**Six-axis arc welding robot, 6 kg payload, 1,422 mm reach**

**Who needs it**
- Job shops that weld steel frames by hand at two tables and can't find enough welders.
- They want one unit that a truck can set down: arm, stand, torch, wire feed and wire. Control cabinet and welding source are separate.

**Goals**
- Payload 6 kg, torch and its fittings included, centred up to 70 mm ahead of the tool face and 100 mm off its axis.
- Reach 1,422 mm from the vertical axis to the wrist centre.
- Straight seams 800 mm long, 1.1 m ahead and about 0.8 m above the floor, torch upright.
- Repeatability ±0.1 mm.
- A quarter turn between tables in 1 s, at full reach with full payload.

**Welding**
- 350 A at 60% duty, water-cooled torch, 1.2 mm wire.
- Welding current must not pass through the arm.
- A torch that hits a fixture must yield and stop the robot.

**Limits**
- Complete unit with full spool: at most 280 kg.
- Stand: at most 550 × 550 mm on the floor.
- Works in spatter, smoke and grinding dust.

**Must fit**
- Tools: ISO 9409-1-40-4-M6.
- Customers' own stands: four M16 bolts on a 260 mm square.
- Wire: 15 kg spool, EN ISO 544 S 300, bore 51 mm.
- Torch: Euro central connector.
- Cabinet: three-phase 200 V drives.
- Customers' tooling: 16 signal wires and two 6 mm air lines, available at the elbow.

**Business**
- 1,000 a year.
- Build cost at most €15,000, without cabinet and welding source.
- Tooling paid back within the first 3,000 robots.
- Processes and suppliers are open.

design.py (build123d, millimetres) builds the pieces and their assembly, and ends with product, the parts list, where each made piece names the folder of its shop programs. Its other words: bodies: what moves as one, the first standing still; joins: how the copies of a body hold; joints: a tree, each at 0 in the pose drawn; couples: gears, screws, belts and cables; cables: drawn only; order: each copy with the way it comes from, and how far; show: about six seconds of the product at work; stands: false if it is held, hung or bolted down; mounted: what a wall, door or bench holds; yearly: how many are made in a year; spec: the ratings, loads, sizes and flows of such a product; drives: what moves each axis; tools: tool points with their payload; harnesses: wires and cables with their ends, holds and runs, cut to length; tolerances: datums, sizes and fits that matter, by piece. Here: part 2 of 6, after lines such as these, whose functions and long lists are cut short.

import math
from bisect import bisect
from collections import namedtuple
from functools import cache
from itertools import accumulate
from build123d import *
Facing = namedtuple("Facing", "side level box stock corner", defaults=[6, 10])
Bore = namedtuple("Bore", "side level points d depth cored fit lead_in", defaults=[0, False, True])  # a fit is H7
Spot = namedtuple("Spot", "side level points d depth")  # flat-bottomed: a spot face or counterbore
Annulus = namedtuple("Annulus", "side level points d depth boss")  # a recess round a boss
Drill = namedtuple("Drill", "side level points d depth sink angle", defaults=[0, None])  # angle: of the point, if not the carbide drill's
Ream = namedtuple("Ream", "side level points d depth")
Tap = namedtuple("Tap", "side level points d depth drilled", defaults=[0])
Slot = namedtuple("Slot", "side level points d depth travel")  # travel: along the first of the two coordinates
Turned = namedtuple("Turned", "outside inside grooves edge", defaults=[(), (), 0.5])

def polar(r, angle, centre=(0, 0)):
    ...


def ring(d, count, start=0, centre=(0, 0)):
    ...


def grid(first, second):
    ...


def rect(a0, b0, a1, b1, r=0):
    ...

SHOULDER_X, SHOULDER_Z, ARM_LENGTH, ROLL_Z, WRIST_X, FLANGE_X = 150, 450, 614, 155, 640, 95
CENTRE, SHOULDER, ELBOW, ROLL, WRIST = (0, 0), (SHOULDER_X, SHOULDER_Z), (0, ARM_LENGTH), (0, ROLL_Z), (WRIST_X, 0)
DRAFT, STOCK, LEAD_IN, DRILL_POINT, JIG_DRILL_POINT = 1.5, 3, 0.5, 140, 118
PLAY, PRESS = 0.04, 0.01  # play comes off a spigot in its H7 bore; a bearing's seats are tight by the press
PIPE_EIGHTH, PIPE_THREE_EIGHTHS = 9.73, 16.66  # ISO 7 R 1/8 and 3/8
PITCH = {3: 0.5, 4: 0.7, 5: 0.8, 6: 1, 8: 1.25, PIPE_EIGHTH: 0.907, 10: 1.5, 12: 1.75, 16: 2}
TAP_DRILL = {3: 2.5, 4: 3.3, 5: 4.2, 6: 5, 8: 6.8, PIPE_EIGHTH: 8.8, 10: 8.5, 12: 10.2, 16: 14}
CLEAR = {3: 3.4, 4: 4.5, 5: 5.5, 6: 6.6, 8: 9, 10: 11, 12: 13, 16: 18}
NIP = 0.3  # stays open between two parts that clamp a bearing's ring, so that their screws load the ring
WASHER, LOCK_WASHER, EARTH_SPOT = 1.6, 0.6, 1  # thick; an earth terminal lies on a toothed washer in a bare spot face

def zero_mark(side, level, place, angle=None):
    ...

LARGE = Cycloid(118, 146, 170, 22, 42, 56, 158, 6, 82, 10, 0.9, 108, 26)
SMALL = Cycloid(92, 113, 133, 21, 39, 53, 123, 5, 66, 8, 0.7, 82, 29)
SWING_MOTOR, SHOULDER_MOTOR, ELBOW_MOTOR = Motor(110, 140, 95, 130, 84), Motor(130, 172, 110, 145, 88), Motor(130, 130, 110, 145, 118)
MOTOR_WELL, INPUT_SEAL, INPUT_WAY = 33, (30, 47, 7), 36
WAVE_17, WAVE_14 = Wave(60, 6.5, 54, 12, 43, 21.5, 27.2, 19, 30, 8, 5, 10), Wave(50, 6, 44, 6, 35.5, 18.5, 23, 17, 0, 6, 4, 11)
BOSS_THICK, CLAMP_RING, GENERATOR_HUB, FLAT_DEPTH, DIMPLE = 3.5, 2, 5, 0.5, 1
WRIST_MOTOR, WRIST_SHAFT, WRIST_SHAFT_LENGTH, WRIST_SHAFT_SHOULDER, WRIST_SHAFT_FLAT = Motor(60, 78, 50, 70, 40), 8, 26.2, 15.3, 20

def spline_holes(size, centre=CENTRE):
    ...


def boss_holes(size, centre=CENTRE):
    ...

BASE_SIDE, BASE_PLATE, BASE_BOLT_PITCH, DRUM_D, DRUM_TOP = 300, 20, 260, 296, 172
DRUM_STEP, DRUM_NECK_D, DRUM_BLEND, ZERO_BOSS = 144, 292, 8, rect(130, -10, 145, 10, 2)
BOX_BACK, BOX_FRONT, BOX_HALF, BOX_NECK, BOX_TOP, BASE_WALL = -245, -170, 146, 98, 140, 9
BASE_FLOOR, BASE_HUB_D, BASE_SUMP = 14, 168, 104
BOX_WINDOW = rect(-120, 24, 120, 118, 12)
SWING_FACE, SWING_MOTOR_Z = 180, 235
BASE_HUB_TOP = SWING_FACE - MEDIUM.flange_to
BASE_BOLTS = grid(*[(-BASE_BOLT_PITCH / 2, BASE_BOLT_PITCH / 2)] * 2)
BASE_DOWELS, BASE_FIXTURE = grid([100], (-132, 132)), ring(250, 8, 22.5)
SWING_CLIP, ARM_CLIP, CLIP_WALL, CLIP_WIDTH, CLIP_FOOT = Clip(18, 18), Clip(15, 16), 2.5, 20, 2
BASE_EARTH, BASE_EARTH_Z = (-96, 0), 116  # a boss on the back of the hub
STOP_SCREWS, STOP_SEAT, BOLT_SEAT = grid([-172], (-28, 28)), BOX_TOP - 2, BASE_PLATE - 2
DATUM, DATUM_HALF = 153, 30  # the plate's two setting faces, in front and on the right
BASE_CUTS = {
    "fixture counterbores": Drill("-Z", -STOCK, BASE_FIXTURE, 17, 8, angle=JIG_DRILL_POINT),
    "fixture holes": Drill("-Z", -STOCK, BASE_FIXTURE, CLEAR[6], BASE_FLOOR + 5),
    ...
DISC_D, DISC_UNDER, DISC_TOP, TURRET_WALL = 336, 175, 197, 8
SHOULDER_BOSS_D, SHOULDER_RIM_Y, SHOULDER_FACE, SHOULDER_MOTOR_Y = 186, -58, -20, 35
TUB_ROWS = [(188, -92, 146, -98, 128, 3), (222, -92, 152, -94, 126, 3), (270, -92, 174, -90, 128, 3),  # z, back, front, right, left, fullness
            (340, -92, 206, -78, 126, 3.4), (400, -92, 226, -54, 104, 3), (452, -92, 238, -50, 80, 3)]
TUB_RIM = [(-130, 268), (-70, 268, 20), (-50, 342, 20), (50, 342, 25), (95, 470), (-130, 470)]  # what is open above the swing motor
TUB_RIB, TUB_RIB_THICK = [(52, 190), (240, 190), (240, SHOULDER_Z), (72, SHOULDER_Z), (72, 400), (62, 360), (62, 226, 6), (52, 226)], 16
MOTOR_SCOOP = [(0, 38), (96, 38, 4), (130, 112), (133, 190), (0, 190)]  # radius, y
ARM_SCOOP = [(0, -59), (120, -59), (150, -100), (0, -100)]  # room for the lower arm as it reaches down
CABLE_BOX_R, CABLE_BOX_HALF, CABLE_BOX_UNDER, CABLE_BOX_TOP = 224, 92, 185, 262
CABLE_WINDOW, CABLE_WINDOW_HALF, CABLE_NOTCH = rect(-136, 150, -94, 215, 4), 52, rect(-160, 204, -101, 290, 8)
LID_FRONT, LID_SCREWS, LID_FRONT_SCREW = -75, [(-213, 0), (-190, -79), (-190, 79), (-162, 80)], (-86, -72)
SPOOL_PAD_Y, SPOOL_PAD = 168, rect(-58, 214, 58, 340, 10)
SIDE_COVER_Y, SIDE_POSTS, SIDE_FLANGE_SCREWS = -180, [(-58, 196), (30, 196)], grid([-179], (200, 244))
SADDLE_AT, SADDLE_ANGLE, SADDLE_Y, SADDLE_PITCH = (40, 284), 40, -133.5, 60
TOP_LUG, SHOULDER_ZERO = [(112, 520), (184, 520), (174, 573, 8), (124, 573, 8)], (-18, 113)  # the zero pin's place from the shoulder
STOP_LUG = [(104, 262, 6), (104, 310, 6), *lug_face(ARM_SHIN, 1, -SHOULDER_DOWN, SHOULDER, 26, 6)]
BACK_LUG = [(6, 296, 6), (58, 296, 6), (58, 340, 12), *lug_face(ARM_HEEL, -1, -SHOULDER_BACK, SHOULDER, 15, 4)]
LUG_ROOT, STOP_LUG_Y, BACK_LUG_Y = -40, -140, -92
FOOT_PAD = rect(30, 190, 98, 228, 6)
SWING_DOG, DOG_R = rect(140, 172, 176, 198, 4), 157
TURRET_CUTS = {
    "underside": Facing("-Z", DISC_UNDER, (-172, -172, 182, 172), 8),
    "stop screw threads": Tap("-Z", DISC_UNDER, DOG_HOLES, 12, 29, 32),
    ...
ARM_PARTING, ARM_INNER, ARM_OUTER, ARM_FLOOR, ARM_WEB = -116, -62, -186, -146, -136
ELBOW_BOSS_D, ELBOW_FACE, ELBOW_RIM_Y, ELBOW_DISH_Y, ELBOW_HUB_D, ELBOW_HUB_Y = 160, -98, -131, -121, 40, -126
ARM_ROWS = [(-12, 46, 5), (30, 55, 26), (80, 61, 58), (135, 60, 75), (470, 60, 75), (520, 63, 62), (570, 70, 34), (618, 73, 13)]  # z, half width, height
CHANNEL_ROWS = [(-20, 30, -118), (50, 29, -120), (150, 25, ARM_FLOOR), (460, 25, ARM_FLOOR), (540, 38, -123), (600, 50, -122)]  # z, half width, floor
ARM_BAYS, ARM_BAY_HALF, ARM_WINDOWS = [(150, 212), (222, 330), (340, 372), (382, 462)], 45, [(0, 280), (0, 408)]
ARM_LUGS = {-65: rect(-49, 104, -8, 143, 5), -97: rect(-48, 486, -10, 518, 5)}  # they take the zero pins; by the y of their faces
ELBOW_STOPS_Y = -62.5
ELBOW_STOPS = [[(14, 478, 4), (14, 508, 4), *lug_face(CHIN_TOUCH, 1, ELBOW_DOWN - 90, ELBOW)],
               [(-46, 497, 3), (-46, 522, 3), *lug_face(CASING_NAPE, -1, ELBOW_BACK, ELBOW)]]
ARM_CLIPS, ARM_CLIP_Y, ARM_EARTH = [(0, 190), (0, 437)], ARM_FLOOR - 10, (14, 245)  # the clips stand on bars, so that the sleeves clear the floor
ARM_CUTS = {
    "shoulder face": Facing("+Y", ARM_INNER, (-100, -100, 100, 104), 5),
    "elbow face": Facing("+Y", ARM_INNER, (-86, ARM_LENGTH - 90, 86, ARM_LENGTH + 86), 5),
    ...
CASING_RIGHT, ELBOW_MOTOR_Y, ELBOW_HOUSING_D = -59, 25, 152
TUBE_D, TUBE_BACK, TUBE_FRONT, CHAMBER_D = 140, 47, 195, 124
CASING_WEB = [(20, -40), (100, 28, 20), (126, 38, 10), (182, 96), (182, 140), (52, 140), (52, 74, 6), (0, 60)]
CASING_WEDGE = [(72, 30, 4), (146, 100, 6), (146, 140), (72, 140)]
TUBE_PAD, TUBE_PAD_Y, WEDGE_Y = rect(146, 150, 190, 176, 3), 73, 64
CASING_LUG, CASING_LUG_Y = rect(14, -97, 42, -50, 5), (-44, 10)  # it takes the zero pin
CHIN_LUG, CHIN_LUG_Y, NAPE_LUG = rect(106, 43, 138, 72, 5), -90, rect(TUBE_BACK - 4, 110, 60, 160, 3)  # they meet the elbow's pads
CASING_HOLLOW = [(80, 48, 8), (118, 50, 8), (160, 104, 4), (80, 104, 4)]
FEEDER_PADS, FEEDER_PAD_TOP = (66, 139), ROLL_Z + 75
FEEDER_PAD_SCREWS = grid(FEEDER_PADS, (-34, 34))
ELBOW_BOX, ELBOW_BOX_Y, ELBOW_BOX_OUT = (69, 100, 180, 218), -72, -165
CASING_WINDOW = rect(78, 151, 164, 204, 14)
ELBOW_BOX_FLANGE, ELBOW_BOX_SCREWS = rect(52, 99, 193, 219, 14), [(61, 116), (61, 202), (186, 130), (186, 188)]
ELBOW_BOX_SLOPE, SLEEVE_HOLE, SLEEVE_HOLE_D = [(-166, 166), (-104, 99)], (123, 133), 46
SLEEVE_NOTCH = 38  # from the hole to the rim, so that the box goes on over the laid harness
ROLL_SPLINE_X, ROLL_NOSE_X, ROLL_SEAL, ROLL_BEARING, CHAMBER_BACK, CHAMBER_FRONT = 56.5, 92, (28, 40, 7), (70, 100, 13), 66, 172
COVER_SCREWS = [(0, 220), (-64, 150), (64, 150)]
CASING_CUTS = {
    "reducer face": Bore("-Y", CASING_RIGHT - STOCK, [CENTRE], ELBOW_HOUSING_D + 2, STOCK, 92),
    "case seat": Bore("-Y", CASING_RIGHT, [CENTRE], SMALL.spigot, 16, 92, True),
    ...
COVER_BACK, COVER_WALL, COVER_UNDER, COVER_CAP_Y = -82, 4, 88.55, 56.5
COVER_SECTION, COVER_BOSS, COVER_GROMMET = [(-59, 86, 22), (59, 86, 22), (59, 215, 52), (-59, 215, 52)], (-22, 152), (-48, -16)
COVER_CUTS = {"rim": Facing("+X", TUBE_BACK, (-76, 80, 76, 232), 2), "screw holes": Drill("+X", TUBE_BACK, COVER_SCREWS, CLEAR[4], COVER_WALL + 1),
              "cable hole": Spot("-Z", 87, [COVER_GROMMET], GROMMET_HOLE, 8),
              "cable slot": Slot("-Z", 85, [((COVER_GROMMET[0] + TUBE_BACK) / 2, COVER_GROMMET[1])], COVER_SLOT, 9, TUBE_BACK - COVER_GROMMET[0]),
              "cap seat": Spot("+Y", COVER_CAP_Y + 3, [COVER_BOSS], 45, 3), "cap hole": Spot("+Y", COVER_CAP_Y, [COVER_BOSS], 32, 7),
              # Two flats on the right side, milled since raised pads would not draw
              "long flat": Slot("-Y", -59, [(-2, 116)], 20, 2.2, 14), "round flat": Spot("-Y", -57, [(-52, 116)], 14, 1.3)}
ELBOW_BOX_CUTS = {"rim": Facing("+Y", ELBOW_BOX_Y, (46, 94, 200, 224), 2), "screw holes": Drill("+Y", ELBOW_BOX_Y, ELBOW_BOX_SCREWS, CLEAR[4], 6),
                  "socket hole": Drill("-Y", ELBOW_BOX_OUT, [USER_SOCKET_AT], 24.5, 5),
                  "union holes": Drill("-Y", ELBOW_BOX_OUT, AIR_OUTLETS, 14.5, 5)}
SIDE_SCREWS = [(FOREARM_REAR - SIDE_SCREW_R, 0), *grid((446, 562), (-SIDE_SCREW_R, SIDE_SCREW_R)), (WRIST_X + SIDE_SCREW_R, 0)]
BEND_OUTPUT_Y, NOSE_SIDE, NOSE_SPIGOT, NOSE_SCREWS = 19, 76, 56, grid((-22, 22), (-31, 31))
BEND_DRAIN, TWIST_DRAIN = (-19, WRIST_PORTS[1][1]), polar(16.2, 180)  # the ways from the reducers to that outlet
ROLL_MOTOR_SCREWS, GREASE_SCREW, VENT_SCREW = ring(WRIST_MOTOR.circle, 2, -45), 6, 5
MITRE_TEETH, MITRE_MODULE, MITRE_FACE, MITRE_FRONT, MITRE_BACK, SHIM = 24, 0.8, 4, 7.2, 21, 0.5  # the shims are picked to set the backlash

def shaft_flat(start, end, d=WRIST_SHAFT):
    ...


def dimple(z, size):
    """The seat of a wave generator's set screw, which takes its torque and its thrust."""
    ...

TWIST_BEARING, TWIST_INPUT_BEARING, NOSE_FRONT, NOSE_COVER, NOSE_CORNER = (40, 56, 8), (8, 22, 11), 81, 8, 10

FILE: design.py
TWIST_BEARING_X, TWIST_OUTPUT_X, FLANGE_SEAL, TWIST_INLET = 75, 69.5, (50, 58, 4), (0, 65)  # the bearing stands out of the nose and centres the cover
TWIST_BEARING_FRONT, NOSE_COVER_BACK, NOSE_COVER_FRONT = TWIST_BEARING_X + TWIST_BEARING[2], NOSE_FRONT + NIP, NOSE_FRONT + NIP + NOSE_COVER
TWIST_SPLINE_X = TWIST_OUTPUT_X - WAVE_14.depth
TWIST_CAP_X, TWIST_CLIP_X, NOSE_SPIGOT_FROM = TWIST_SPLINE_X - WAVE_14.width, MITRE_BACK + TWIST_INPUT_BEARING[2], 42
NOSE_COVER_SCREWS, FLANGE_SCREWS = grid((-30, 30), (-20, 20)), ring(30, 6, 30)
TOOL_SPIGOT, TOOL_RECESS, TOOL_SCREWS, TOOL_PIN = 50, 25, ring(40, 4, 45), polar(20, 180)  # ISO 9409-1-40-4-M6
NOSE_OUTLINE = rect(-NOSE_SIDE / 2, -NOSE_SIDE / 2, NOSE_SIDE / 2, NOSE_SIDE / 2, NOSE_CORNER)
NOSE_CUTS = {"bearing seat": Bore("+Z", NOSE_FRONT, [CENTRE], TWIST_BEARING[1] - PRESS, NOSE_FRONT - TWIST_BEARING_X, 0, True),
             "output room": Bore("+Z", TWIST_BEARING_X, [CENTRE], 51, 14),
             "cup room": Bore("+Z", TWIST_BEARING_X - 14, [CENTRE], WAVE_14.cup + 2, 12),
             "counterbores": Spot("+Z", NOSE_FRONT, NOSE_SCREWS, 8, 4.5), "screw holes": Drill("+Z", NOSE_FRONT - 4.5, NOSE_SCREWS, CLEAR[4], 27),
             "cover threads": Tap("+Z", NOSE_FRONT, NOSE_COVER_SCREWS, 4, 9),
             "spline seat": Bore("-Z", NOSE_SPIGOT_FROM, [CENTRE], WAVE_14.spline, TWIST_SPLINE_X - NOSE_SPIGOT_FROM, 0, True),
             "spline threads": Tap("-Z", TWIST_SPLINE_X, spline_holes(WAVE_14), 3, 7.5, 8.5),
             "grease inlet": Tap("+Y", NOSE_SIDE / 2, [TWIST_INLET], GREASE_SCREW, 8, 14)}
BEARING_COVER_CUTS = {"ring seat": Bore("-Z", NOSE_COVER_BACK, [CENTRE], TWIST_BEARING[1] + PLAY / 2, TWIST_BEARING_FRONT - NOSE_COVER_BACK, TOOL_SPIGOT - 1, True),
                      "flange way": Bore("-Z", TWIST_BEARING_FRONT, [CENTRE], TOOL_SPIGOT + 1.5, 3, TOOL_SPIGOT - 1),
                      "seal seat": Bore("+Z", NOSE_COVER_FRONT, [CENTRE], FLANGE_SEAL[1], FLANGE_SEAL[2], TOOL_SPIGOT - 1, True),
                      "screw holes": Drill("+Z", NOSE_COVER_FRONT, NOSE_COVER_SCREWS, CLEAR[4], NOSE_COVER + 1, 9),
                      "zero mark": zero_mark("+Z", NOSE_COVER_FRONT, (-34, 0))}  # in line with the tool flange's pin hole
TWIST_CAP = Turned((MITRE_BACK - 1.5, 27, TWIST_CAP_X - 3.5, 37, TWIST_CAP_X - 2, WAVE_14.spline - PLAY, TWIST_CAP_X),
                   (MITRE_BACK - 1.5, 19, MITRE_BACK, TWIST_INPUT_BEARING[1] - PRESS, TWIST_CAP_X - 0.8, 38, TWIST_CAP_X),
                   [(23, TWIST_CLIP_X, TWIST_CLIP_X + 1.1)], 0.3)  # groove to DIN 472
TWIST_CAP_CUTS = {"screw holes": Drill("+Z", TWIST_CAP_X, spline_holes(WAVE_14), CLEAR[3], 3),
                  "grease way": Drill("+Z", TWIST_CAP_X - 0.8, [TWIST_DRAIN], 2.5, 4)}
TWIST_SHAFT = Turned((MITRE_FRONT + 0.3, WRIST_SHAFT + PRESS / 2, TWIST_CLIP_X, 11, TWIST_CAP_X + 0.3,
                      WAVE_14.bore - 0.02, TWIST_SPLINE_X + GENERATOR_HUB + 1), (), (), 0.3)
TWIST_SHAFT_CUTS = {"gear flat": shaft_flat(MITRE_FRONT - 2, MITRE_BACK - 3), "set screw dimple": dimple(TWIST_SPLINE_X + GENERATOR_HUB / 2, WAVE_14),
                    "gear thread": Tap("-Z", MITRE_FRONT + 0.3, [CENTRE], 4, 9)}
OUTPUT_SHAFT = Turned((TWIST_OUTPUT_X - 2, WAVE_14.boss_bore - PLAY, TWIST_OUTPUT_X, 45, TWIST_BEARING_X, TWIST_BEARING[0], TWIST_BEARING_X + 2 - NIP), (), (), 0.3)
OUTPUT_SHAFT_CUTS = {"counterbores": Spot("-Z", TWIST_OUTPUT_X, FLANGE_SCREWS, 7.5, 4.2),
                     "screw holes": Drill("-Z", TWIST_OUTPUT_X + 4.2, FLANGE_SCREWS, CLEAR[4], 4),
                     "flexspline threads": Tap("-Z", TWIST_OUTPUT_X, boss_holes(WAVE_14), WAVE_14.boss_screw, 9)}
TOOL_FLANGE = Turned((TWIST_BEARING_X + 2, TWIST_BEARING[0] + PRESS, TWIST_BEARING_FRONT, TOOL_SPIGOT - 0.01, FLANGE_X),  # the spigot is ground to h6
                     (TWIST_BEARING_X + 2, 0, FLANGE_X - 6, TOOL_RECESS, FLANGE_X))
TOOL_FLANGE_CUTS = {"tool threads": Tap("+Z", FLANGE_X, TOOL_SCREWS, 6, 9, 10.5), "pin hole": Ream("+Z", FLANGE_X, [TOOL_PIN], 6, 6),
                    "shaft threads": Tap("-Z", TWIST_BEARING_X + 2, FLANGE_SCREWS, 4, 8, 9.5)}

# ---- Pedestal
PEDESTAL_TOP, PEDESTAL_PLATE, COLUMN, COLUMN_WALL, COLUMN_CORNER = 320, 20, 220, 8, 16
FLOOR_PLATE, ANCHOR_PITCH, GUSSET, GUSSET_THICK = 480, 400, [(0, 8), (8, 0), (115, 0), (115, 15), (15, 160), (0, 160)], 10
PEDESTAL_TOP_CUTS = {"bolt threads": Tap("+Z", 0, BASE_BOLTS, 16, PEDESTAL_PLATE + 4, PEDESTAL_PLATE + 5),
                     "dowel holes": Ream("+Z", 0, BASE_DOWELS, 16, PEDESTAL_PLATE + 2)}

# ---- Connector plate and battery: points are (y, z) on the base's back
CONNECTOR_PLATE, CONNECTOR_PLATE_THICK = rect(-138, 6, 138, 135, 8), 5
# Bulkhead housings, by their middle and screw pitch: size 16B for power and 10B for the encoders, so that the two cables can't be swapped
MAIN_SOCKETS = {"Power socket": ((-64, 47), 103), "Main socket": ((-62, 95), 83)}
BASE_USER_SOCKET, AIR_INLETS, EARTH_STUD = (16, 96), [(14, 48), (48, 42)], (90, 38)
PLATE_EARTH_CUTS = {"earth face": Spot("+X", BOX_BACK, [EARTH_STUD], 14, LOCK_WASHER)}
BATTERY_WINDOW, BATTERY_PLATE, BATTERY_PLATE_THICK = rect(47, 66, 111, 116, 4), rect(36, 60, 122, 121, 5), 2
BATTERY_PLATE_SCREWS, BOARD_AT, BOARD, BOARD_THICK, BOARD_HOLES, STANDOFF = grid((41, 117), (74, 106)), (79, 101), (58, 26), 1.6, grid((-24.5, 24.5),
                                                                                                                                       [0]), 10
BATTERY_AT, BATTERY_SCREWS, CELL_D, CELL_LENGTH, CELL_Z = (79, 77), grid((-12, 12), [0]), 14.5, 50, 14.5  # size AA


def socket_screws(pitch):
    return grid((-pitch / 2, pitch / 2), (-16, 16))


# ---- Swing stop: a padded tongue on a foot, met by the head of the stop screw at 170.5 degrees.
# In an overrun at full speed the tongue bends at about 35 kN, below the 62 kN that shear the screw, and the block is then renewed.
STOP_BLOCK, STOP_BLOCK_X, STOP_BLOCK_Z, STOP_FOOT_TOP, STOP_TONGUE = (44, 80), -172, (STOP_SEAT, DISC_UNDER - 1), STOP_SEAT + 12, 14
STOP_BLOCK_CUTS = {**{f"{name} step": Facing("+Z", STOP_FOOT_TOP, (STOP_BLOCK_X - 35, y, STOP_BLOCK_X + 35, y + 40), STOP_BLOCK_Z[1] - STOP_FOOT_TOP)
                      for name, y in (("left", STOP_TONGUE / 2), ("right", -STOP_TONGUE / 2 - 40))},
                   "screw holes": Drill("+Z", STOP_FOOT_TOP, STOP_SCREWS, CLEAR[12], 13)}

# ---- Sheet covers
SHEET = 2
SIDE_COVER_FACE = [(-72, 187), (40, 187, 4), (84, 266, 4), (18, 330), (-72, 264)]
SIDE_COVER_SLANT, SIDE_COVER_RUN, SIDE_COVER_FLANGE, SIDE_COVER_ROOF = 22, 94, 18, 56
SIDE_COVER_SHELF, WING_SCREWS = [(-79, -158), (-79, -98, 4), (-157, -98, 4), (-157, -130)], [(-149, -106), (-149, -132), (-86, -106), (-86, -148)]
SIDE_PLUG_AT, SIDE_PLUG_HOLE = (-16, 274), 14
SIDE_PLUG = Turned((-SHEET - 2, SIDE_PLUG_HOLE + 1, -SHEET, SIDE_PLUG_HOLE - 0.1, 0, 18, 1.5), (-SHEET - 2, 11.5, 0, 0, 1.5), (), 0.3)
LID_WING, LID_MOTOR_R = [(-166, -84), (-166, -147, 3), (LID_FRONT - 1, -183, 3), (LID_FRONT - 1, -84)], 84
LID_THICK, LID_GROMMET, SOCKET_BOX, SOCKET_BOX_AT, SOCKET_BOX_WALL = COVER_WALL, (-200, 34), (52, 112, 45), (-127, 101), 3
LID_TOP = CABLE_BOX_TOP + LID_THICK
SOCKET_BOX_SCREWS, SOCKET_BOX_WAY = grid((-143, -111), [57]), (-127, 72)
SOCKET_BOX_FACE = (SOCKET_BOX_AT[0], SOCKET_BOX_AT[1] - SOCKET_BOX[1] / 2, LID_TOP + 24)
ARM_COVER, ARM_COVER_HALF, ARM_COVER_NOTCH = (126, 480), 42, 27
SADDLE_BORE, SADDLE_WIDTH, SADDLE_THICK, SADDLE_SQUEEZE = 36, 18, 1.5, 1  # the saddle squeezes a split rubber insert onto the bare bundle
COVER_STANDOFF, STANDOFF_THREAD = SADDLE_Y - SADDLE_THICK - SIDE_COVER_Y, 10  # two of them hold the saddle and carry the side cover
MOUNT_HEIGHT, MOUNT_SLOT = 6, 7
SIDE_COVER_WALL, SIDE_COVER_RIM = 2.5, 3.5
FOREARM_COVER_CUTS = {"screw seats": Spot("+Z", 13, SIDE_SCREWS, 9.5, 13 - SIDE_COVER_RIM),
                      "screw holes": Drill("+Z", SIDE_COVER_RIM, SIDE_SCREWS, CLEAR[5], 5)}


def shifted(points, by):
    return [(a + by[0], b + by[1]) for a, b in points]


def centred(size, at=CENTRE, r=0):
    return rect(at[0] - size[0] / 2, at[1] - size[1] / 2, at[0] + size[0] / 2, at[1] + size[1] / 2, r)


# ---- Torch: x from the tool flange, z toward the torch
INSULATOR_D, INSULATOR_FRONT, SENSOR_D, SENSOR_FRONT, SENSOR_STEM, SENSOR_END = 76, 14, 77, 52, 40, 84
SENSOR_SCREWS, BRACKET_SCREWS = ring(64, 4), ring(28, 4, 45)
INSULATING_FLANGE = Turned((-4, INSULATOR_D, INSULATOR_FRONT), (-4, TOOL_SPIGOT, 0, TOOL_RECESS, INSULATOR_FRONT))
INSULATING_FLANGE_CUTS = {"counterbores": Spot("+Z", INSULATOR_FRONT, TOOL_SCREWS, 12.5, 9),
                          "screw holes": Drill("+Z", INSULATOR_FRONT - 9, TOOL_SCREWS, CLEAR[6], 6),
                          "pin hole": Ream("+Z", INSULATOR_FRONT, [TOOL_PIN], 6, 16),
                          "sensor threads": Tap("+Z", INSULATOR_FRONT, SENSOR_SCREWS, 5, 20)}
TORCH_Z, TORCH_SEAT, CLAMP_X, BRACKET_HALF, CLAMP_GAP, CLAMP_CAP = 145, 32, (186, 208), 26, 0.5, 25.5
BRACKET_PROFILE = [(SENSOR_END - 2, -36, 3), (106, -36, 3), (106, 52, 11), (130, 70, 11), (CLAMP_X[1], 80, 4), (CLAMP_X[1], TORCH_Z - CLAMP_GAP),
                   (CLAMP_X[0], TORCH_Z - CLAMP_GAP), (CLAMP_X[0], 104, 11), (SENSOR_END - 2, 90, 4)]
CLAMP_SCREWS, TORCH_DOWEL = grid([sum(CLAMP_X) / 2], (-21, 21)), (sum(CLAMP_X) / 2, 0)  # the dowel sets the body's turn and reach
BRACKET_CUTS = {"sensor seat": Bore("-X", SENSOR_END - 2, [CENTRE], SENSOR_STEM, 2, 0, True),
                "torch seat": Bore("+X", CLAMP_X[1], [(0, TORCH_Z)], TORCH_SEAT, 23),
                "screw holes": Drill("-X", SENSOR_END, BRACKET_SCREWS, CLEAR[5], 23), "counterbores": Spot("+X", 106, BRACKET_SCREWS, 10, 6),
                "clamp threads": Tap("+Z", TORCH_Z - CLAMP_GAP, CLAMP_SCREWS, 5, 13),
                "dowel hole": Ream("+Z", TORCH_Z - TORCH_SEAT / 2 + 1, [TORCH_DOWEL], 6, 9)}
CLAMP_PROFILE = rect(-BRACKET_HALF, TORCH_Z + CLAMP_GAP, BRACKET_HALF, TORCH_Z + CLAMP_CAP)
CLAMP_CUTS = {"torch seat": BRACKET_CUTS["torch seat"], "screw holes": Drill("+Z", TORCH_Z + CLAMP_CAP, CLAMP_SCREWS, CLEAR[5], CLAMP_CAP)}
NECK_FROM, NECK_STRAIGHTS, NECK_RADIUS, NECK_ANGLE, NECK_TUBE, NECK_WALL, NECK_THREAD, NECK_THREAD_DEPTH = 226, (52, 34), 96, 45, 22, 4, 16, 15
NECK_KEY, NECK_CAP = (5, 2, 12), (NECK_THREAD, 28, 6)  # wide, high, long; the insulating cap between neck and nozzle
DIFFUSER = Turned((-12, NECK_THREAD, NECK_CAP[2], 20, 20, 12, 50), (-12, 7, 34, 2, 40, 6, 50))
DIFFUSER_CUTS = {f"gas holes {side}": Spot(side, 6, [(0, 28)], 2.5, 12) for side in ("+X", "+Y")}
CONTACT_TIP, NOZZLE_LENGTH, STICK_OUT = Turned((42, 6, 50, 8, 78), (42, 1.4, 78), (), 0.3), 80, 15

# ---- Wire feeder: from the roll axis above the elbow
FEEDER_BACK, FEEDER_FRONT, FEEDER_RIGHT, FEEDER_LEFT, FEEDER_FLOOR, FEEDER_TOP = -28, 287, -110, 132, 97, 268
HOOD_SHEET, HOOD_SPLIT, HINGES_X = 1, -36, (50, 235)
HOOD_SIDE_SCREWS, HOOD_TOP_SCREWS = (grid((FEEDER_BACK + 15, FEEDER_FRONT - 15), [place]) for place in (180, 40))
LOUVRE, LOUVRE_COLUMNS, LOUVRE_LOWEST, LOUVRE_PITCH, LOUVRE_COUNT = (44, 6, 3), (54, 188), 126, 8.5, 14  # length, width, height
FEEDER_PLATE, FEEDER_PLATE_THICK, FEEDER_INSULATOR = rect(20, -80, 240, 93, 15), 12, rect(FEEDER_BACK, FEEDER_RIGHT, FEEDER_FRONT, FEEDER_LEFT)
FEEDER_PLATE_Z = FEEDER_PAD_TOP - ROLL_Z
FEEDER_SCREW_SEAT = FEEDER_PLATE_Z + 9  # counterbored, for a washer under each head
INSULATOR_SCREWS, CHASSIS_SCREWS = grid((36, 224), (-66, 80)), grid((4, 254), (-20, 105))
WIRE_LINE, DRIVE_X, FEED_ROLL = (-70, 167), 150, 37
PLUG_LENGTH, PLUG_TAIL, PLUG_BAND, PLUG_BANDS = 208, 36, 20, (160, 187)
FEED_SHAFT = Turned((-6, FEED_ROLL, 6, 10, 30, 20, 36))
DRIVE_SCREWS, VALVE_AT, VALVE_SCREWS = [(DRIVE_X - 60, 16), (DRIVE_X + 46, 16), (DRIVE_X + 46, -46)], (110, 80), grid([0], (-22, 22))
UNIT_SCREWS = DRIVE_SCREWS + shifted(VALVE_SCREWS, VALVE_AT)
CATCH_AT, CATCH_SCREWS, DOOR_LIP = (140, FEEDER_RIGHT + HOOD_SHEET), grid((-19.5, 19.5), [9]), 6
DOOR_LIP_FROM, DOOR_KNOB_AT = 50, (CATCH_AT[0], 128)  # the lip starts ahead of where the lower arm passes
DOOR_KNOB = Turned((0, 12, 12, 25, 20), (0, 4, 9, 0, 20), (), 1)
SOCKET_STEM, STEM_SEAT = 14, 14  # the torch socket's brass stem is clamped so deep in the wire drive, which takes the cable's leverage
STEM_END = DRIVE_X + 56 - STEM_SEAT
STEM_SCREW = (STEM_END + STEM_SEAT / 2, WIRE_LINE[1])
SCREW_FLANGE = (13.6, 1.2)  # ISO 7380-2 M6: it spreads the load on the insulator
CLINCH_NUT = Turned((-0.9, 5.4, 0, 7.9, 2), (-0.9, 4, 2), (), 0)
HINGE_SIDE, HINGE_THICK, HINGE_BARREL, HINGE_PIN, HINGE_PITCH = 40, 5, 11, 5, 25
FEEDER_INSULATOR_CUTS = {"head room": Spot("+Z", FEEDER_FLOOR, FEEDER_PAD_SCREWS, 16, 10.5),
                         "counterbores": Spot("+Z", FEEDER_FLOOR, INSULATOR_SCREWS, 15, 6),
                         "screw holes": Spot("+Z", FEEDER_FLOOR - 6, INSULATOR_SCREWS, CLEAR[6], 4.5),
                         "chassis threads": Tap("+Z", FEEDER_FLOOR, CHASSIS_SCREWS, 5, 11.6, 13),
                         "unit threads": Tap("+Z", FEEDER_FLOOR, UNIT_SCREWS, 4, 11.6, 13),
                         "catch threads": Tap("+Z", FEEDER_FLOOR, shifted(CATCH_SCREWS, CATCH_AT), 3, 11.6, 13)}

# Sockets and switches that a nut holds in a panel: what is bought, finish, grams, thread, pitch, and the shape with z = 0 on the panel's outer face.
FITTINGS = {
    "User socket": ("circular panel socket, 17 poles, with screw cap", "black plastic",
                    45, 24, 1, Turned((-14, 24, 0, 34, 3, 28, 10, 32, 22), edge=1)),
    "Air inlet": ("bulkhead union, Rc 3/8 to 6 mm tube", "nickel", 50, 22, 1,
                  Turned((-20, 13, -12, 22, 0, 27, 14), (-20, 4, 2, PIPE_THREE_EIGHTHS, 14))),
    "Air outlet": ("bulkhead push-in union, 6 mm tube", "nickel", 15, 14, 1, Turned((-14, 14, 0, 18, 5, 12, 12), (-14, 4, 12))),
    "Torch socket": ("Euro central connector socket with brass stem, 500 A", "black plastic", 320, 42, 1.5,
                     Turned((STEM_END - FEEDER_FRONT, SOCKET_STEM - 0.1, -40, 26, -14, 42, 0, 72, 6, 54, 14), (STEM_END - FEEDER_FRONT, 2, -4, 30, 14))),
    "Control socket": ("circular panel socket, 15 poles", "nickel", 40, 20, 1, Turned((-14, 20, 0, 30, 4, 24, 22, 28, 34, 18, 48), edge=1)),
    "Hose coupling": ("quick coupling for water or gas, 5 mm bore", "brass", 45, 12, 1, Turned((-22, 8, -10, 12, 0, 18, 16, 13, 34), (-22, 5, 34))),
    "Panel button": ("push button, 16 mm, 24 V 3 A", "black plastic", 12, 16, 1, Turned((-22, 16, 0, 22, 4, 15, 8))),
    "Inch knob": ("potentiometer 10 kilohm with knob", "black plastic", 60, 16, 1, Turned((-26, 14, -12, 16, 0, 22, 4, 36, 20), edge=1.5)),
    "Current socket": ("welding current socket 70-95, 500 A", "black plastic", 110, 24, 1, Turned((-26, 14, -14, 24, 0, 38, 14, 30, 50), edge=1)),
    "Conduit coupling": ("quick coupling for wire conduit", "#4a2f2a plastic", 50, 20, 1,
                         Turned((-22, 16, -14, 20, 0, 36, 14, 22, 50, 15, 90), (-22, 3, 90), (), 1)),
}
WATER_LINES = [(-10, 249), (0, 227)]

FRONT_FITTINGS = {"Torch socket": [WIRE_LINE], "Control socket": [(104, 220)], "Hose coupling": WATER_LINES,
                  "Panel button": [(108, 158), (108, 124), (88, 188)], "Inch knob": [(2, 147)]}
BACK_FITTINGS = {"Conduit coupling": [WIRE_LINE], "Control socket": [(95, 225)],
                 "Hose coupling": [*WATER_LINES, (98, 130)], "Current socket": [(30, 160)]}
FLOW_METER_AT, FLOW_METER_PORTS = (52, 148), grid([0], (-28, 28))
PANEL_SCREWS = [(48, 252), (-44, 223), (-38, 128)]  # they close the fixing points of options that are not fitted
METER_WINDOW, METER_WINDOW_AT = (37, 15), (96, 247)  # and a blank closes the window of the speed meter

# ---- Spool holder, on the turret
SPOOL_AT, SPOOL_D, SPOOL_WIDTH, SPOOL_BORE, SPOOL_CORE, COIL_D, DRIVE_PIN = (-42, 395), 300, 103, 51, 200, 272, (44.5, 0)  # EN ISO 544 S 300
SPOOL_BRACKET_Y, SPOOL_BRACKET_THICK, SPOOL_BRACKET_X, SPOOL_BRACKET_UNDER, SPOOL_Y = 270, 8, (-90, 32), 226, 286
GUARD_D, GUARD_DEEP, GUARD_THICK, GUARD_CORNER = 332, 24, 1.5, 8
GUIDE_TILT, GUIDE_REACH, GUIDE_WIDTH, GUIDE_THICK = 15, 236, 44, 6
HUB_SPINDLE = Turned((-48, 16, SPOOL_BRACKET_Y + GUARD_THICK - SPOOL_Y, 40, -6, 20, 90, 30, 96))
SPOOL_HUB = Turned((-6, 100, 0, SPOOL_BORE - 0.5, SPOOL_WIDTH - 2, 44, SPOOL_WIDTH + 20), (-6, 20.06, 90, 32, SPOOL_WIDTH + 20))
HUB_NUT = Turned((0, 76, 16), (0, 44, 16), (), 3)
GUIDE_SCREWS = [polar(r, 90 + GUIDE_TILT, SPOOL_AT) for r in (36, 62)]
SPOOL_BRACKET_CUTS, HUB_STUD_HOLE = {"guide threads": Tap("+Y", SPOOL_BRACKET_Y, GUIDE_SCREWS, 6, SPOOL_BRACKET_THICK + 2)}, 16.5


# ======== Modelling features

def way(side):
    return Vector(*(float(side[0] + "1") * (axis == side[1]) for axis in "XYZ"))


def point(side, level, a=0, b=0):
    return Vector({"X": (level, a, b), "Y": (a, level, b), "Z": (a, b, level)}[side[-1]])


def spot(side, level, a=0, b=0):
    """A place on a face, its z looking out of the face."""
    return Plane(point(side, level, a, b), (0, 1, 0) if side[1] == "X" else (1, 0, 0), way(side)).location


def across(axis, level):
    return {"X": Plane.YZ.offset(level), "Y": Plane.XZ.offset(-level), "Z": Plane.XY.offset(level)}[axis]


def outline(corners):
    """A sketch through corners (a, b) or (a, b, radius)."""
    turn = sum(p[0] * q[1] - q[0] * p[1] for p, q in zip(corners, [*corners[1:], corners[0]]))
    with BuildSketch() as sketch:
        Polygon(*[c[:2] for c in corners][::1 if turn > 0 else -1], align=None)
        for a, b, r in (c for c in corners if len(c) > 2 and c[2]):
            fillet(sketch.vertices().sort_by_distance((a, b, 0))[0], r)
    return sketch.sketch


def disc(d, centre=CENTRE):
    with BuildSketch() as sketch:
        with Locations(centre):
            Circle(d / 2)
    return sketch.sketch


def stadium(a0, a1, r, b=0):
    with BuildSketch() as sketch:
        with Locations(((a0 + a1) / 2, b)):
            SlotCenterToCenter(a1 - a0, 2 * r)
    return sketch.sketch


def pad(axis, start, end, sketch, draft=0, edge=0, mode=Mode.ADD):
    """Extrudes a sketch or a list of corners along an axis, with draft and a rounded far edge."""
    face = (across(axis, start) * (outline(sketch) if isinstance(sketch, list) else sketch)).face()
    along = way("+" + axis) * math.copysign(1, end - start)
    with BuildPart() as boss:
        extrude(face if face.normal_at().dot(along) > 0 else -face, abs(end - start), taper=draft)
        if edge:
            fillet(boss.faces().sort_by(Axis((0, 0, 0), along))[-1].edges(), edge)
    add(boss.part, mode=mode)


def pocket(axis, start, end, sketch, draft=0, edge=0):
    pad(axis, start, end, sketch, draft, edge, Mode.SUBTRACT)


def spun(corners, at=Location(), mode=Mode.ADD):
    """Revolves corners (radius, z) or (radius, z, fillet) about the z of a place."""
    with BuildPart() as round_body:
        revolve(Plane.XZ * outline(corners), Axis.Z)
    add(at * round_body.part, mode=mode)


def contour(steps, edge, inside=False):
    """The corners (radius, z) of stepped diameters, with every outer corner chamfered."""
    levels, radii, out = steps[::2], [d / 2 for d in steps[1::2]], -1 if inside else 1
    corners = []
    for k, r in enumerate(radii):
        for z, other, inward in ((levels[k], k - 1, 1), (levels[k + 1], k + 1, -1)):
            proud = r > 0 and (other not in range(len(radii)) or out * (r - radii[other]) > edge)
            corners += [(r - out * edge, z), (r, z + inward * edge)][::inward] if proud and edge else [(r, z)]
    return corners


def turn(shape, at=Location(), mode=Mode.ADD):
    inner = contour(shape.inside, shape.edge, True) if shape.inside else [(0, shape.outside[0]), (0, shape.outside[-1])]
    spun(contour(shape.outside, shape.edge) + inner[::-1], at, mode)
    for d, start, end in shape.grooves:
        spun(rect(0, start, d / 2, end), at, Mode.SUBTRACT)


def drill_depth(cut):
    """How deep the drill's full diameter goes under a tap or reamer."""
    return cut.depth + 1 if isinstance(cut, Ream) else cut.drilled or cut.depth + 3 * PITCH[cut.d]


def hole_profile(cut):
    r, tip = cut.d / 2, 1 / math.tan(math.radians((getattr(cut, "angle", None) or DRILL_POINT) / 2))
    if isinstance(cut, (Tap, Ream)):
        core, deep = TAP_DRILL[cut.d] / 2 if isinstance(cut, Tap) else r - 0.1, drill_depth(cut)
        return [(0, 0), (r, 0), (r, -cut.depth), (core, -cut.depth), (core, -deep), (0, -deep - core * tip)]
    mouth = (cut.sink - cut.d) / 2 if getattr(cut, "sink", 0) else LEAD_IN * (isinstance(cut, Bore) and cut.fit and cut.lead_in)
    lead = [(r + mouth, 0), (r, -mouth)] if mouth else [(r, 0)]
    return [(0, 0), *lead, (r, -cut.depth), (0, -cut.depth - r * tip * isinstance(cut, Drill))]


def cutter(cut):
    """What one feature takes away: a solid for each of its places."""
    with BuildPart() as swept:
        if isinstance(cut, Facing):
            pad(cut.side[1], cut.level, cut.level + int(cut.side[0] + "1") * (cut.stock + 0.2), rect(*cut.box, cut.corner))
        elif isinstance(cut, Slot):
            pad("Z", 0, -cut.depth, stadium(-cut.travel / 2, cut.travel / 2, cut.d / 2))
        elif isinstance(cut, Annulus):
            spun(rect(cut.boss / 2, -cut.depth, cut.d / 2, 0))
        else:
            spun(hole_profile(cut))
    return [swept.part] if isinstance(cut, Facing) else [spot(cut.side, cut.level, *p) * swept.part for p in cut.points]


def machine(cuts):
    """Takes a piece's faces, bores and holes off the part in hand."""
    add([solid for cut in cuts.values() for solid in cutter(cut)], mode=Mode.SUBTRACT)


def section(z, x0, x1, y0, y1, fullness, parting):
    """A full oval across z, widest at the parting plane y = parting, from which both halves lean in by twice the draft."""
    x, half, edges = (x0 + x1) / 2, (x1 - x0) / 2, []
    for high in (y1 - parting, y0 - parting):
        if abs(high) < 1e-6:
            edges.append(Edge.make_line((x1, parting, z), (x0, parting, z)))
            continue
        lean, turns = math.tan(math.radians(2 * DRAFT)) * abs(high), [k * math.pi / 400 for k in range(401)]
        rise = [math.sin(t) ** (2 / fullness) if 0 < k < 400 else 0 for k, t in enumerate(turns)]
        fine = [Vector(x + (half - lean * r) * math.copysign(abs(math.cos(t)) ** (2 / fullness), math.cos(t)), parting + high * r, z)
                for t, r in zip(turns, rise)]
        run = [0, *accumulate((b - a).length for a, b in zip(fine, fine[1:]))]
        marks = [(bisect(run, s := run[-1] * k / 12) - 1, s) for k in range(1, 12)]
        points = [fine[0], *(fine[i] + (fine[i + 1] - fine[i]) * ((s - run[i]) / (run[i + 1] - run[i])) for i, s in marks), fine[-1]]
        tangents = [Vector(-lean, sense * high, 0).normalized() * (run[-1] / 12) for sense in (1, -1)]
        edges.append(Edge.make_spline(points, tangents, parameters=list(range(13)), scale=False))
    return Wire(edges)


def flowing(rows, parting=0, count=18):
    """A smooth solid along z through rows (z, x0, x1, y0, y1, fullness), eased so that it never overshoots them."""
    rates = [[(v - u) / (b[0] - a[0]) for u, v in zip(a, b)] for a, b in zip(rows, rows[1:])]
    slopes = [rates[0], *([2 * p * q / (p + q) if p * q > 0 else 0 for p, q in zip(a, b)] for a, b in zip(rates, rates[1:])), rates[-1]]
    sections = []
    for i in range(count):
        z = rows[0][0] + (rows[-1][0] - rows[0][0]) * i / (count - 1)
        k = min(bisect([row[0] for row in rows], z), len(rows) - 1) - 1
        h = rows[k + 1][0] - rows[k][0]
        t = (z - rows[k][0]) / h
        row = [(1 + 2 * t) * (1 - t) ** 2 * a + t * (1 - t) ** 2 * h * p + t * t * (3 - 2 * t) * b + t * t * (t - 1) * h * q
               for a, b, p, q in zip(rows[k], rows[k + 1], slopes[k], slopes[k + 1])]
        sections.append(section(*row, parting))
    return Solid.make_loft(sections)


def setback(t, angle=90):
    """From the outside corner of a bend to where it starts; the inside radius is 1.5 t."""
    return 2.5 * t * math.tan(math.radians(abs(angle) / 2))


def wall(plane, corners, t):
    extrude(plane * outline(corners), t, dir=plane.z_dir)


def fold(plane, start, end, angle, t):
    """Bends a wall up (down, if negative) at an edge that has the wall on its left. Gives the next wall's plane: x from end to start, y onward."""
    a, b = plane.from_local_coords(start), plane.from_local_coords(end)
    hinge = Axis(b + plane.z_dir * (2.5 * t if angle > 0 else -1.5 * t), (a - b) * angle)
    revolve(Face(Wire.make_polygon([a, b, b + plane.z_dir * t, a + plane.z_dir * t])), hinge, abs(angle))
    about = Axis((0, 0, 0), hinge.direction)
    return Plane(hinge.position + (b - hinge.position).rotate(about, abs(angle)), a - b, plane.z_dir.rotate(about, abs(angle)))


def laid(plane, source, corners):
    """Corners of one plane as those of a parallel wall."""
    return [(*tuple(plane.to_local_coords(source.from_local_coords(c[:2])))[:2], *c[2:]) for c in corners]


def pierce(axis, start, end, d, points):
    for centre in points:
        pocket(axis, start, end, disc(d, centre))


# ======== Castings: the skin, the rooms that cores leave in it, and the machined piece

@cache
def base_skin():
    half, top = BASE_SIDE / 2, DRUM_TOP + STOCK
    with BuildPart() as skin:
        pad("Z", -STOCK, BASE_PLATE, rect(-half, -half, half, half, 14), DRAFT, 2)
        for angle in (0, -90):
            pad("Z", -STOCK, BASE_PLATE - 3, Rot(0, 0, angle) * outline(rect(half - 10, -DATUM_HALF, DATUM + STOCK, DATUM_HALF, 3)), DRAFT)
        with BuildPart():  # the drum, and its blend as far as the plate reaches
            r, lean = DRUM_D / 2, math.tan(math.radians(1.1))
            spun([(0, 0), (r + 12, 0), (r + 12, BASE_PLATE - 1), (r - lean * BASE_PLATE, BASE_PLATE - 1, DRUM_BLEND),
                  (r - lean * DRUM_STEP, DRUM_STEP), (0, DRUM_STEP)], Rot(0, 0, 180))
            for angle in range(0, 360, 90):
                pocket("Z", top, -STOCK, Rot(0, 0, angle) * outline(rect(r - 3.3, -BASE_SIDE, BASE_SIDE, BASE_SIDE)), 1.1)
        pad("Z", 0, top, disc(DRUM_NECK_D), 1.1)
        pad("Z", DRUM_STEP - 14, DRUM_TOP - 5, ZERO_BOSS, 1.1)
        pad("Z", -STOCK, BOX_TOP, [(BOX_BACK - 6, -BOX_HALF, 10), (BOX_FRONT, -BOX_HALF, 12), (BOX_FRONT, -BOX_NECK, 8), (-60, -BOX_NECK, 12),
                                   (-60, BOX_NECK, 12), (BOX_FRONT, BOX_NECK, 8), (BOX_FRONT, BOX_HALF, 12), (BOX_BACK - 6, BOX_HALF, 10)], 1.1, 5)
        pocket("X", BOX_BACK, BOX_BACK - 10, rect(-half, -10, half, DRUM_TOP))  # the core forms the connector face flat
    return skin.part


@cache
def base_rooms():
    """The ring in which the harness rolls, the connector box, and the hollow under the hub. Each mouth runs on as a core print."""
    r, hub, top = DRUM_D / 2 - BASE_WALL, BASE_HUB_D / 2, BASE_HUB_TOP + STOCK
    with BuildPart() as rooms:
        spun([(0, BASE_SUMP), (61, BASE_SUMP, 6), (63, top), (hub - 1, top), (hub + 1.5, BASE_FLOOR, 5),
              (r, BASE_FLOOR, 14), (r - 4, DRUM_TOP + 40), (0, DRUM_TOP + 40)])
        pad("Z", BASE_FLOOR, BOX_TOP - 14, rect(-200, BASE_WALL - BOX_NECK, -95, BOX_NECK - BASE_WALL, 8), 1.1, 4)
        pad("Z", BASE_FLOOR, BOX_TOP - 13, rect(BOX_BACK + 16, BASE_WALL - BOX_HALF, BOX_FRONT - BASE_WALL, BOX_HALF - BASE_WALL, 8), 1.1, 4)
        pad("X", BOX_BACK + 26, BOX_BACK - 20, BOX_WINDOW)
        pocket("Z", BASE_EARTH_Z + STOCK, BASE_EARTH_Z - 9, stadium(BASE_EARTH[0], 2 - BASE_HUB_D / 2, 8), 3)
        for end in (-30, BASE_SUMP - 10):
            pad("Z", -STOCK, end, disc(BASE_HUB_D - 2 * BASE_WALL), 3, 10)
    return rooms.part


def casting(skin, rooms, cuts):
    with BuildPart() as piece:
        add(skin)
        if rooms:
            add(rooms, mode=Mode.SUBTRACT)
        machine(cuts)
    return piece.part


def make_base():
    return casting(base_skin(), base_rooms(), BASE_CUTS)


@cache
def turret_skin():
    r, shoulder = DISC_D / 2, spot("+Y", 0, *SHOULDER)
    with BuildPart() as box:
        for side in (-1, 1):
            pad("Y", 0, side * CABLE_BOX_HALF, rect(-240, CABLE_BOX_UNDER, -60, CABLE_BOX_TOP + 5, 8), DRAFT, 4)
        pad("Z", 0, SHOULDER_Z, disc(2 * CABLE_BOX_R), mode=Mode.INTERSECT)
    with BuildPart() as skin:
        add(flowing(TUB_ROWS))
        for side in (-1, 1):
            pocket("Y", side * 140, 0, TUB_RIM, DRAFT)
        spun(ARM_SCOOP, shoulder, Mode.SUBTRACT)
        pad("Y", 60, SPOOL_PAD_Y + STOCK, SPOOL_PAD, DRAFT, 4)
        spun([(0, SHOULDER_RIM_Y), (SHOULDER_BOSS_D / 2 - 1.5, SHOULDER_RIM_Y, 2), (SHOULDER_BOSS_D / 2, 0),
              (SHOULDER_BOSS_D / 2 - 2, SHOULDER_MOTOR_Y + 8, 3), (0, SHOULDER_MOTOR_Y + 8)], shoulder)
        spun(MOTOR_SCOOP, shoulder, Mode.SUBTRACT)
        with BuildPart():  # the disc, whose faces fall away from the parting
            for side in (-1, 1):
                pad("Y", 0, side * (r + 2), rect(-r - 10, DISC_UNDER - 5, r + 10, DISC_TOP + 3), 1.2)
            spun([(0, DISC_UNDER - 6), (r, DISC_UNDER - 6), (r, DISC_TOP + 4, 8), (0, DISC_TOP + 4)], mode=Mode.INTERSECT)
        add(box.part)
        for side, reach in ((-1, 128), (1, 140)):
            pad("Y", 0, side * reach, FOOT_PAD, 1.1, 2)
            pad("Y", 0, side * 9, SWING_DOG, DRAFT, 2)
        pad("Y", 0, -40, TOP_LUG, DRAFT, 4)
        pad("Y", LUG_ROOT, STOP_LUG_Y, STOP_LUG, DRAFT, 2)
        pad("Y", LUG_ROOT, BACK_LUG_Y, BACK_LUG, DRAFT, 2)
        for post in SIDE_POSTS:
            pad("Y", -30, SIDE_COVER_Y - 2, disc(24, post), DRAFT)
        pad("Y", -40, SADDLE_Y,
            Pos(*SADDLE_AT) * Rot(0, 0, SADDLE_ANGLE) * outline(rect(-13, -SADDLE_PITCH / 2 - 8, 13, SADDLE_PITCH / 2 + 8, 8)), DRAFT)
        pocket("Y", SHOULDER_RIM_Y - 24, SHOULDER_FACE - 8, disc(LARGE.flange + 1, SHOULDER), 2, 4)
        pocket("Y", SHOULDER_MOTOR_Y + 4, SHOULDER_MOTOR_Y - MOTOR_WELL + STOCK, disc(SHOULDER_MOTOR.spigot - 5, SHOULDER), 2, 4)
    return skin.part


@cache
def turret_rooms():
    """The tub round the swing motor, and the cable box with its window down into the base."""
    t = TURRET_WALL
    with BuildPart() as box:
        for side in (-1, 1):
            pad("Y", 0, side * (CABLE_BOX_HALF - t), rect(-240, CABLE_BOX_UNDER + t, -93, 292, 6), DRAFT, 3)
        pad("Z", 0, SHOULDER_Z, disc(2 * (CABLE_BOX_R - t)), mode=Mode.INTERSECT)
        for side in (-1, 1):
            pad("Y", 0, side * CABLE_WINDOW_HALF, CABLE_WINDOW, DRAFT)
        pad("Y", -60, -CABLE_BOX_HALF - 20, CABLE_NOTCH, DRAFT)
        pierce("Z", CABLE_BOX_UNDER, CABLE_BOX_TOP + 2, 18, LID_SCREWS)
    with BuildPart() as rooms:
        add(flowing([(z, x0 + t, x1 - t - 1, y0 + t, y1 - t, n)
                     for z, x0, x1, y0, y1, n in [(DISC_TOP + 8, *TUB_ROWS[0][1:]), *TUB_ROWS[1:-1], (446, *TUB_ROWS[-1][1:])]]))
        spun([(r and r + t / 2, y + t) for r, y in ARM_SCOOP], spot("+Y", 0, *SHOULDER), Mode.SUBTRACT)
        pad("Y", 60, SPOOL_PAD_Y - 16, rect(-48, 226, 48, 330, 8), DRAFT, 4)
        pad("Z", DISC_TOP + 10, 392, rect(-57, -57, 57, 57, 12))
        pocket("Y", -120, 140, disc(SHOULDER_BOSS_D - 1, SHOULDER))
        pocket("Z", DISC_TOP, SWING_MOTOR_Z + STOCK, disc(110), DRAFT)
        for angle in range(45, 360, 90):
            pocket("Z", DISC_TOP, SWING_MOTOR_Z + STOCK, Rot(0, 0, angle) * stadium(40, SWING_MOTOR.circle / 2, 10.5), DRAFT)
        pad("Z", SWING_MOTOR_Z + STOCK + 1, SWING_MOTOR_Z - MOTOR_WELL + STOCK, disc(SWING_MOTOR.spigot - 5), 2, 4)
        for side in (-1, 1):
            pocket("Y", 0, side * TUB_RIB_THICK / 2, TUB_RIB, DRAFT, 2)
        add(box.part)
    return rooms.part


def make_turret():
    return casting(turret_skin(), turret_rooms(), TURRET_CUTS)


@cache
def arm_skin():
    with BuildPart() as skin:
        add(flowing([(z, -half, half, ARM_PARTING - high, ARM_PARTING, 4) for z, half, high in ARM_ROWS], ARM_PARTING, 30))
        for centre, d, reach in ((CENTRE, SHOULDER_BOSS_D + 6, 140), (ELBOW, ELBOW_BOSS_D + 2, -140)):
            with BuildPart():
                pad("Y", ARM_PARTING, ARM_INNER + STOCK, teardrop(d, centre, reach, ARM_ROWS[3][1] - 1), DRAFT, 3)
                near, far = centre[1] + math.copysign(d / 2 - 4, reach), centre[1] + reach
                pocket("X", -d, d, [(ARM_INNER + STOCK + 1, near), (ARM_PARTING + 12, (2 * near + far) / 3, 30),
                                    (ARM_PARTING + 1, far), (ARM_INNER + 10, far)])
        for face, lug in ARM_LUGS.items():
            pad("Y", ARM_PARTING, face, lug, DRAFT, 2)
        for lug in ELBOW_STOPS:
            pad("Y", ARM_PARTING, ELBOW_STOPS_Y, lug, DRAFT)
        pad("Y", ARM_PARTING, ELBOW_RIM_Y, disc(ELBOW_BOSS_D + 2, ELBOW), DRAFT, 6)
        for z, half, floor in CHANNEL_ROWS:
            with BuildSketch(across("Z", z)):
                add(outline([(-half, floor, 6), (half, floor, 6), (half + 4, -200), (-half - 4, -200)]))
        loft(ruled=True, mode=Mode.SUBTRACT)
        pocket("Y", -170, ELBOW_DISH_Y, disc(124, ELBOW), 4, 4)
        pad("Y", ELBOW_DISH_Y, ELBOW_HUB_Y, disc(ELBOW_HUB_D, ELBOW), 4, 2)
        pocket("Y", ARM_INNER + STOCK, -94, disc(126), 3, 5)
        pocket("Y", ARM_INNER + STOCK, ELBOW_FACE + 8, disc(SMALL.flange + 2, ELBOW), 3, 4)
        for centre in ARM_CLIPS:
            pad("Y", ARM_FLOOR + 1, ARM_CLIP_Y, centred((60, CLIP_WIDTH + 2), centre), 5)
        for centre in ARM_WINDOWS:
            pocket("Y", ARM_FLOOR - 1, ARM_WEB, disc(31, centre), 3)
    return skin.part


@cache
def arm_rooms():
    """The bays between the ribs of the inner side, on one core print."""
    with BuildPart() as rooms:
        pad("Y", ARM_PARTING, ARM_PARTING + 20, rect(-ARM_BAY_HALF - 4, ARM_BAYS[0][0] - 4, ARM_BAY_HALF + 4, ARM_BAYS[-1][1] + 4, 10), 4)
        for z0, z1 in ARM_BAYS:
            pad("Y", ARM_PARTING, ARM_WEB, rect(-ARM_BAY_HALF, z0, ARM_BAY_HALF, z1, 10), 4, 4)
    return rooms.part


def make_lower_arm():
    return casting(arm_skin(), arm_rooms(), ARM_CUTS)


def teardrop(d, centre, reach, half):
    """A boss that runs out along the arm, on tangents, to the beam's width."""
    r, sense = d / 2, math.copysign(1, reach)
    a, b = polar(r, math.degrees(math.atan2(abs(reach), half) - math.acos(r / math.hypot(half, reach))))
    z = centre[1]
    with BuildSketch() as sketch:
        with BuildLine():
            ThreePointArc((a, z + sense * b), (0, z - sense * r), (-a, z + sense * b))
            FilletPolyline((-a, z + sense * b), (-half, z + reach), (half, z + reach), (a, z + sense * b), radius=8)
        make_face()
    return sketch.sketch


@cache
def casing_skin():
    r = TUBE_D / 2
    with BuildPart() as skin:
        spun([(0, TUBE_BACK - 5), (r, TUBE_BACK - 2), (r, TUBE_FRONT + 2), (0, TUBE_FRONT + 5)], spot("+X", 0, *ROLL))
        for end in (-44, ELBOW_MOTOR_Y - 2):
            pad("Y", 0, end, CASING_WEB, DRAFT, 4)
        pad("Y", 0, CASING_RIGHT - STOCK, disc(ELBOW_HOUSING_D), DRAFT)
        for end in (-12, ELBOW_MOTOR_Y + STOCK):
            pad("Y", 0, end, rect(-67, -67, 67, 67, 22), DRAFT, 2)
        pad("Y", 0, ELBOW_MOTOR_Y - 4, disc(ELBOW_HOUSING_D), DRAFT, 4)
        for end in CASING_LUG_Y:
            pad("Y", 0, end, CASING_LUG, DRAFT, 2)
        pad("Y", 10, WEDGE_Y, CASING_WEDGE, DRAFT, 2)
        pad("Y", WEDGE_Y, TUBE_PAD_Y, TUBE_PAD, 3)
        pad("Y", 0, CHIN_LUG_Y, CHIN_LUG, DRAFT, 2)
        pad("Y", 0, ELBOW_BOX_Y - STOCK, NAPE_LUG, 1.1)
        pad("Y", 0, ELBOW_BOX_Y - STOCK, rect(50, 97, 194, 221, 14), 1.1)
        for end in (-61, 61):
            pad("Y", 0, end, rect(TUBE_BACK - 4, 83, CHAMBER_BACK, 190, 3), 1.1)
        pocket("Y", CASING_RIGHT - STOCK, -30, disc(100), 3, 4)
        pocket("Y", ELBOW_MOTOR_Y + STOCK, 1, disc(ELBOW_MOTOR.spigot - 5), 3, 4)
        for x in FEEDER_PADS:
            for end in (-45, 45):
                pad("Y", 0, end, rect(x - 13, ROLL_Z + 30, x + 13, FEEDER_PAD_TOP + 4, 4), DRAFT, 2)
    return skin.part


@cache
def casing_rooms():
    """The chamber in which the wrist wires wind round the roll shaft, its window, and the hollow of the web."""
    r = CHAMBER_D / 2
    with BuildPart() as rooms:
        spun([(0, 15), (16, 15), (16, ROLL_NOSE_X), (28, ROLL_NOSE_X, 4), (31, CHAMBER_BACK, 3),
              (r, CHAMBER_BACK, 3), (r, CHAMBER_FRONT, 6), (45, CHAMBER_FRONT, 2),
              (45, TUBE_FRONT + 45), (0, TUBE_FRONT + 47)], spot("+X", 0, *ROLL))
        pad("Y", -35, ELBOW_BOX_Y - 25, CASING_WINDOW, DRAFT)
        for end in (-35, 14):
            pad("Y", 0, end, CASING_HOLLOW, DRAFT)
    return rooms.part


def make_elbow_casing():
    return casting(casing_skin(), casing_rooms(), CASING_CUTS)


@cache
def motor_cover_bodies():
    """The skin, and the room in it with its core print."""
    rim, t = TUBE_BACK + 2, COVER_WALL
    with BuildPart() as skin:
        pad("X", rim, COVER_BACK, COVER_SECTION, DRAFT, 12)
        for centre in COVER_SCREWS:
            pad("X", rim, TUBE_BACK - t, disc(13, centre), DRAFT)
    with BuildPart() as room:
        for end in (COVER_BACK + t, rim + 40):
            pad("X", rim, end, [(y - math.copysign(t, y), z - math.copysign(t, z - ROLL_Z), r - t) for y, z, r in COVER_SECTION], DRAFT, 8)
    return skin.part, room.part


def make_motor_cover():
    return casting(*motor_cover_bodies(), COVER_CUTS)


@cache
def elbow_box_bodies():
    """The skin, and the room in it with its core print."""
    (x0, z0, x1, z1), rim, bodies = ELBOW_BOX, ELBOW_BOX_Y + 2, []
    (y_out, z_high), (y_in, z_low) = ELBOW_BOX_SLOPE
    for t in (0, COVER_WALL):
        mouth = rect(x0 + t, z0 + t, x1 - t, z1 - t, 14 - t)
        with BuildPart() as body:
            pad("Y", rim, ELBOW_BOX_OUT + t, mouth, DRAFT, 7 - t)
            pocket("X", x0 - 1, x1 + 1, [(y_out, z_high + 1.5 * t), (y_in + 1.4 * t, z_low), (y_out, z_low)])
            if t:
                pad("Y", rim, rim + 30, mouth, DRAFT)
                pad("Y", y_in + 6, ELBOW_BOX_OUT - 10, disc(SLEEVE_HOLE_D, SLEEVE_HOLE), DRAFT)
                for end in (rim + 30, y_in - 30):
                    pad("Y", rim, end, rect(SLEEVE_HOLE[0] - SLEEVE_NOTCH / 2, z0 - 8, SLEEVE_HOLE[0] + SLEEVE_NOTCH / 2, SLEEVE_HOLE[1], 3), DRAFT)
            else:
                pad("Y", rim, ELBOW_BOX_Y - 5, ELBOW_BOX_FLANGE, DRAFT)
        bodies.append(body.part)
    return bodies


def make_elbow_box():
    return casting(*elbow_box_bodies(), ELBOW_BOX_CUTS)
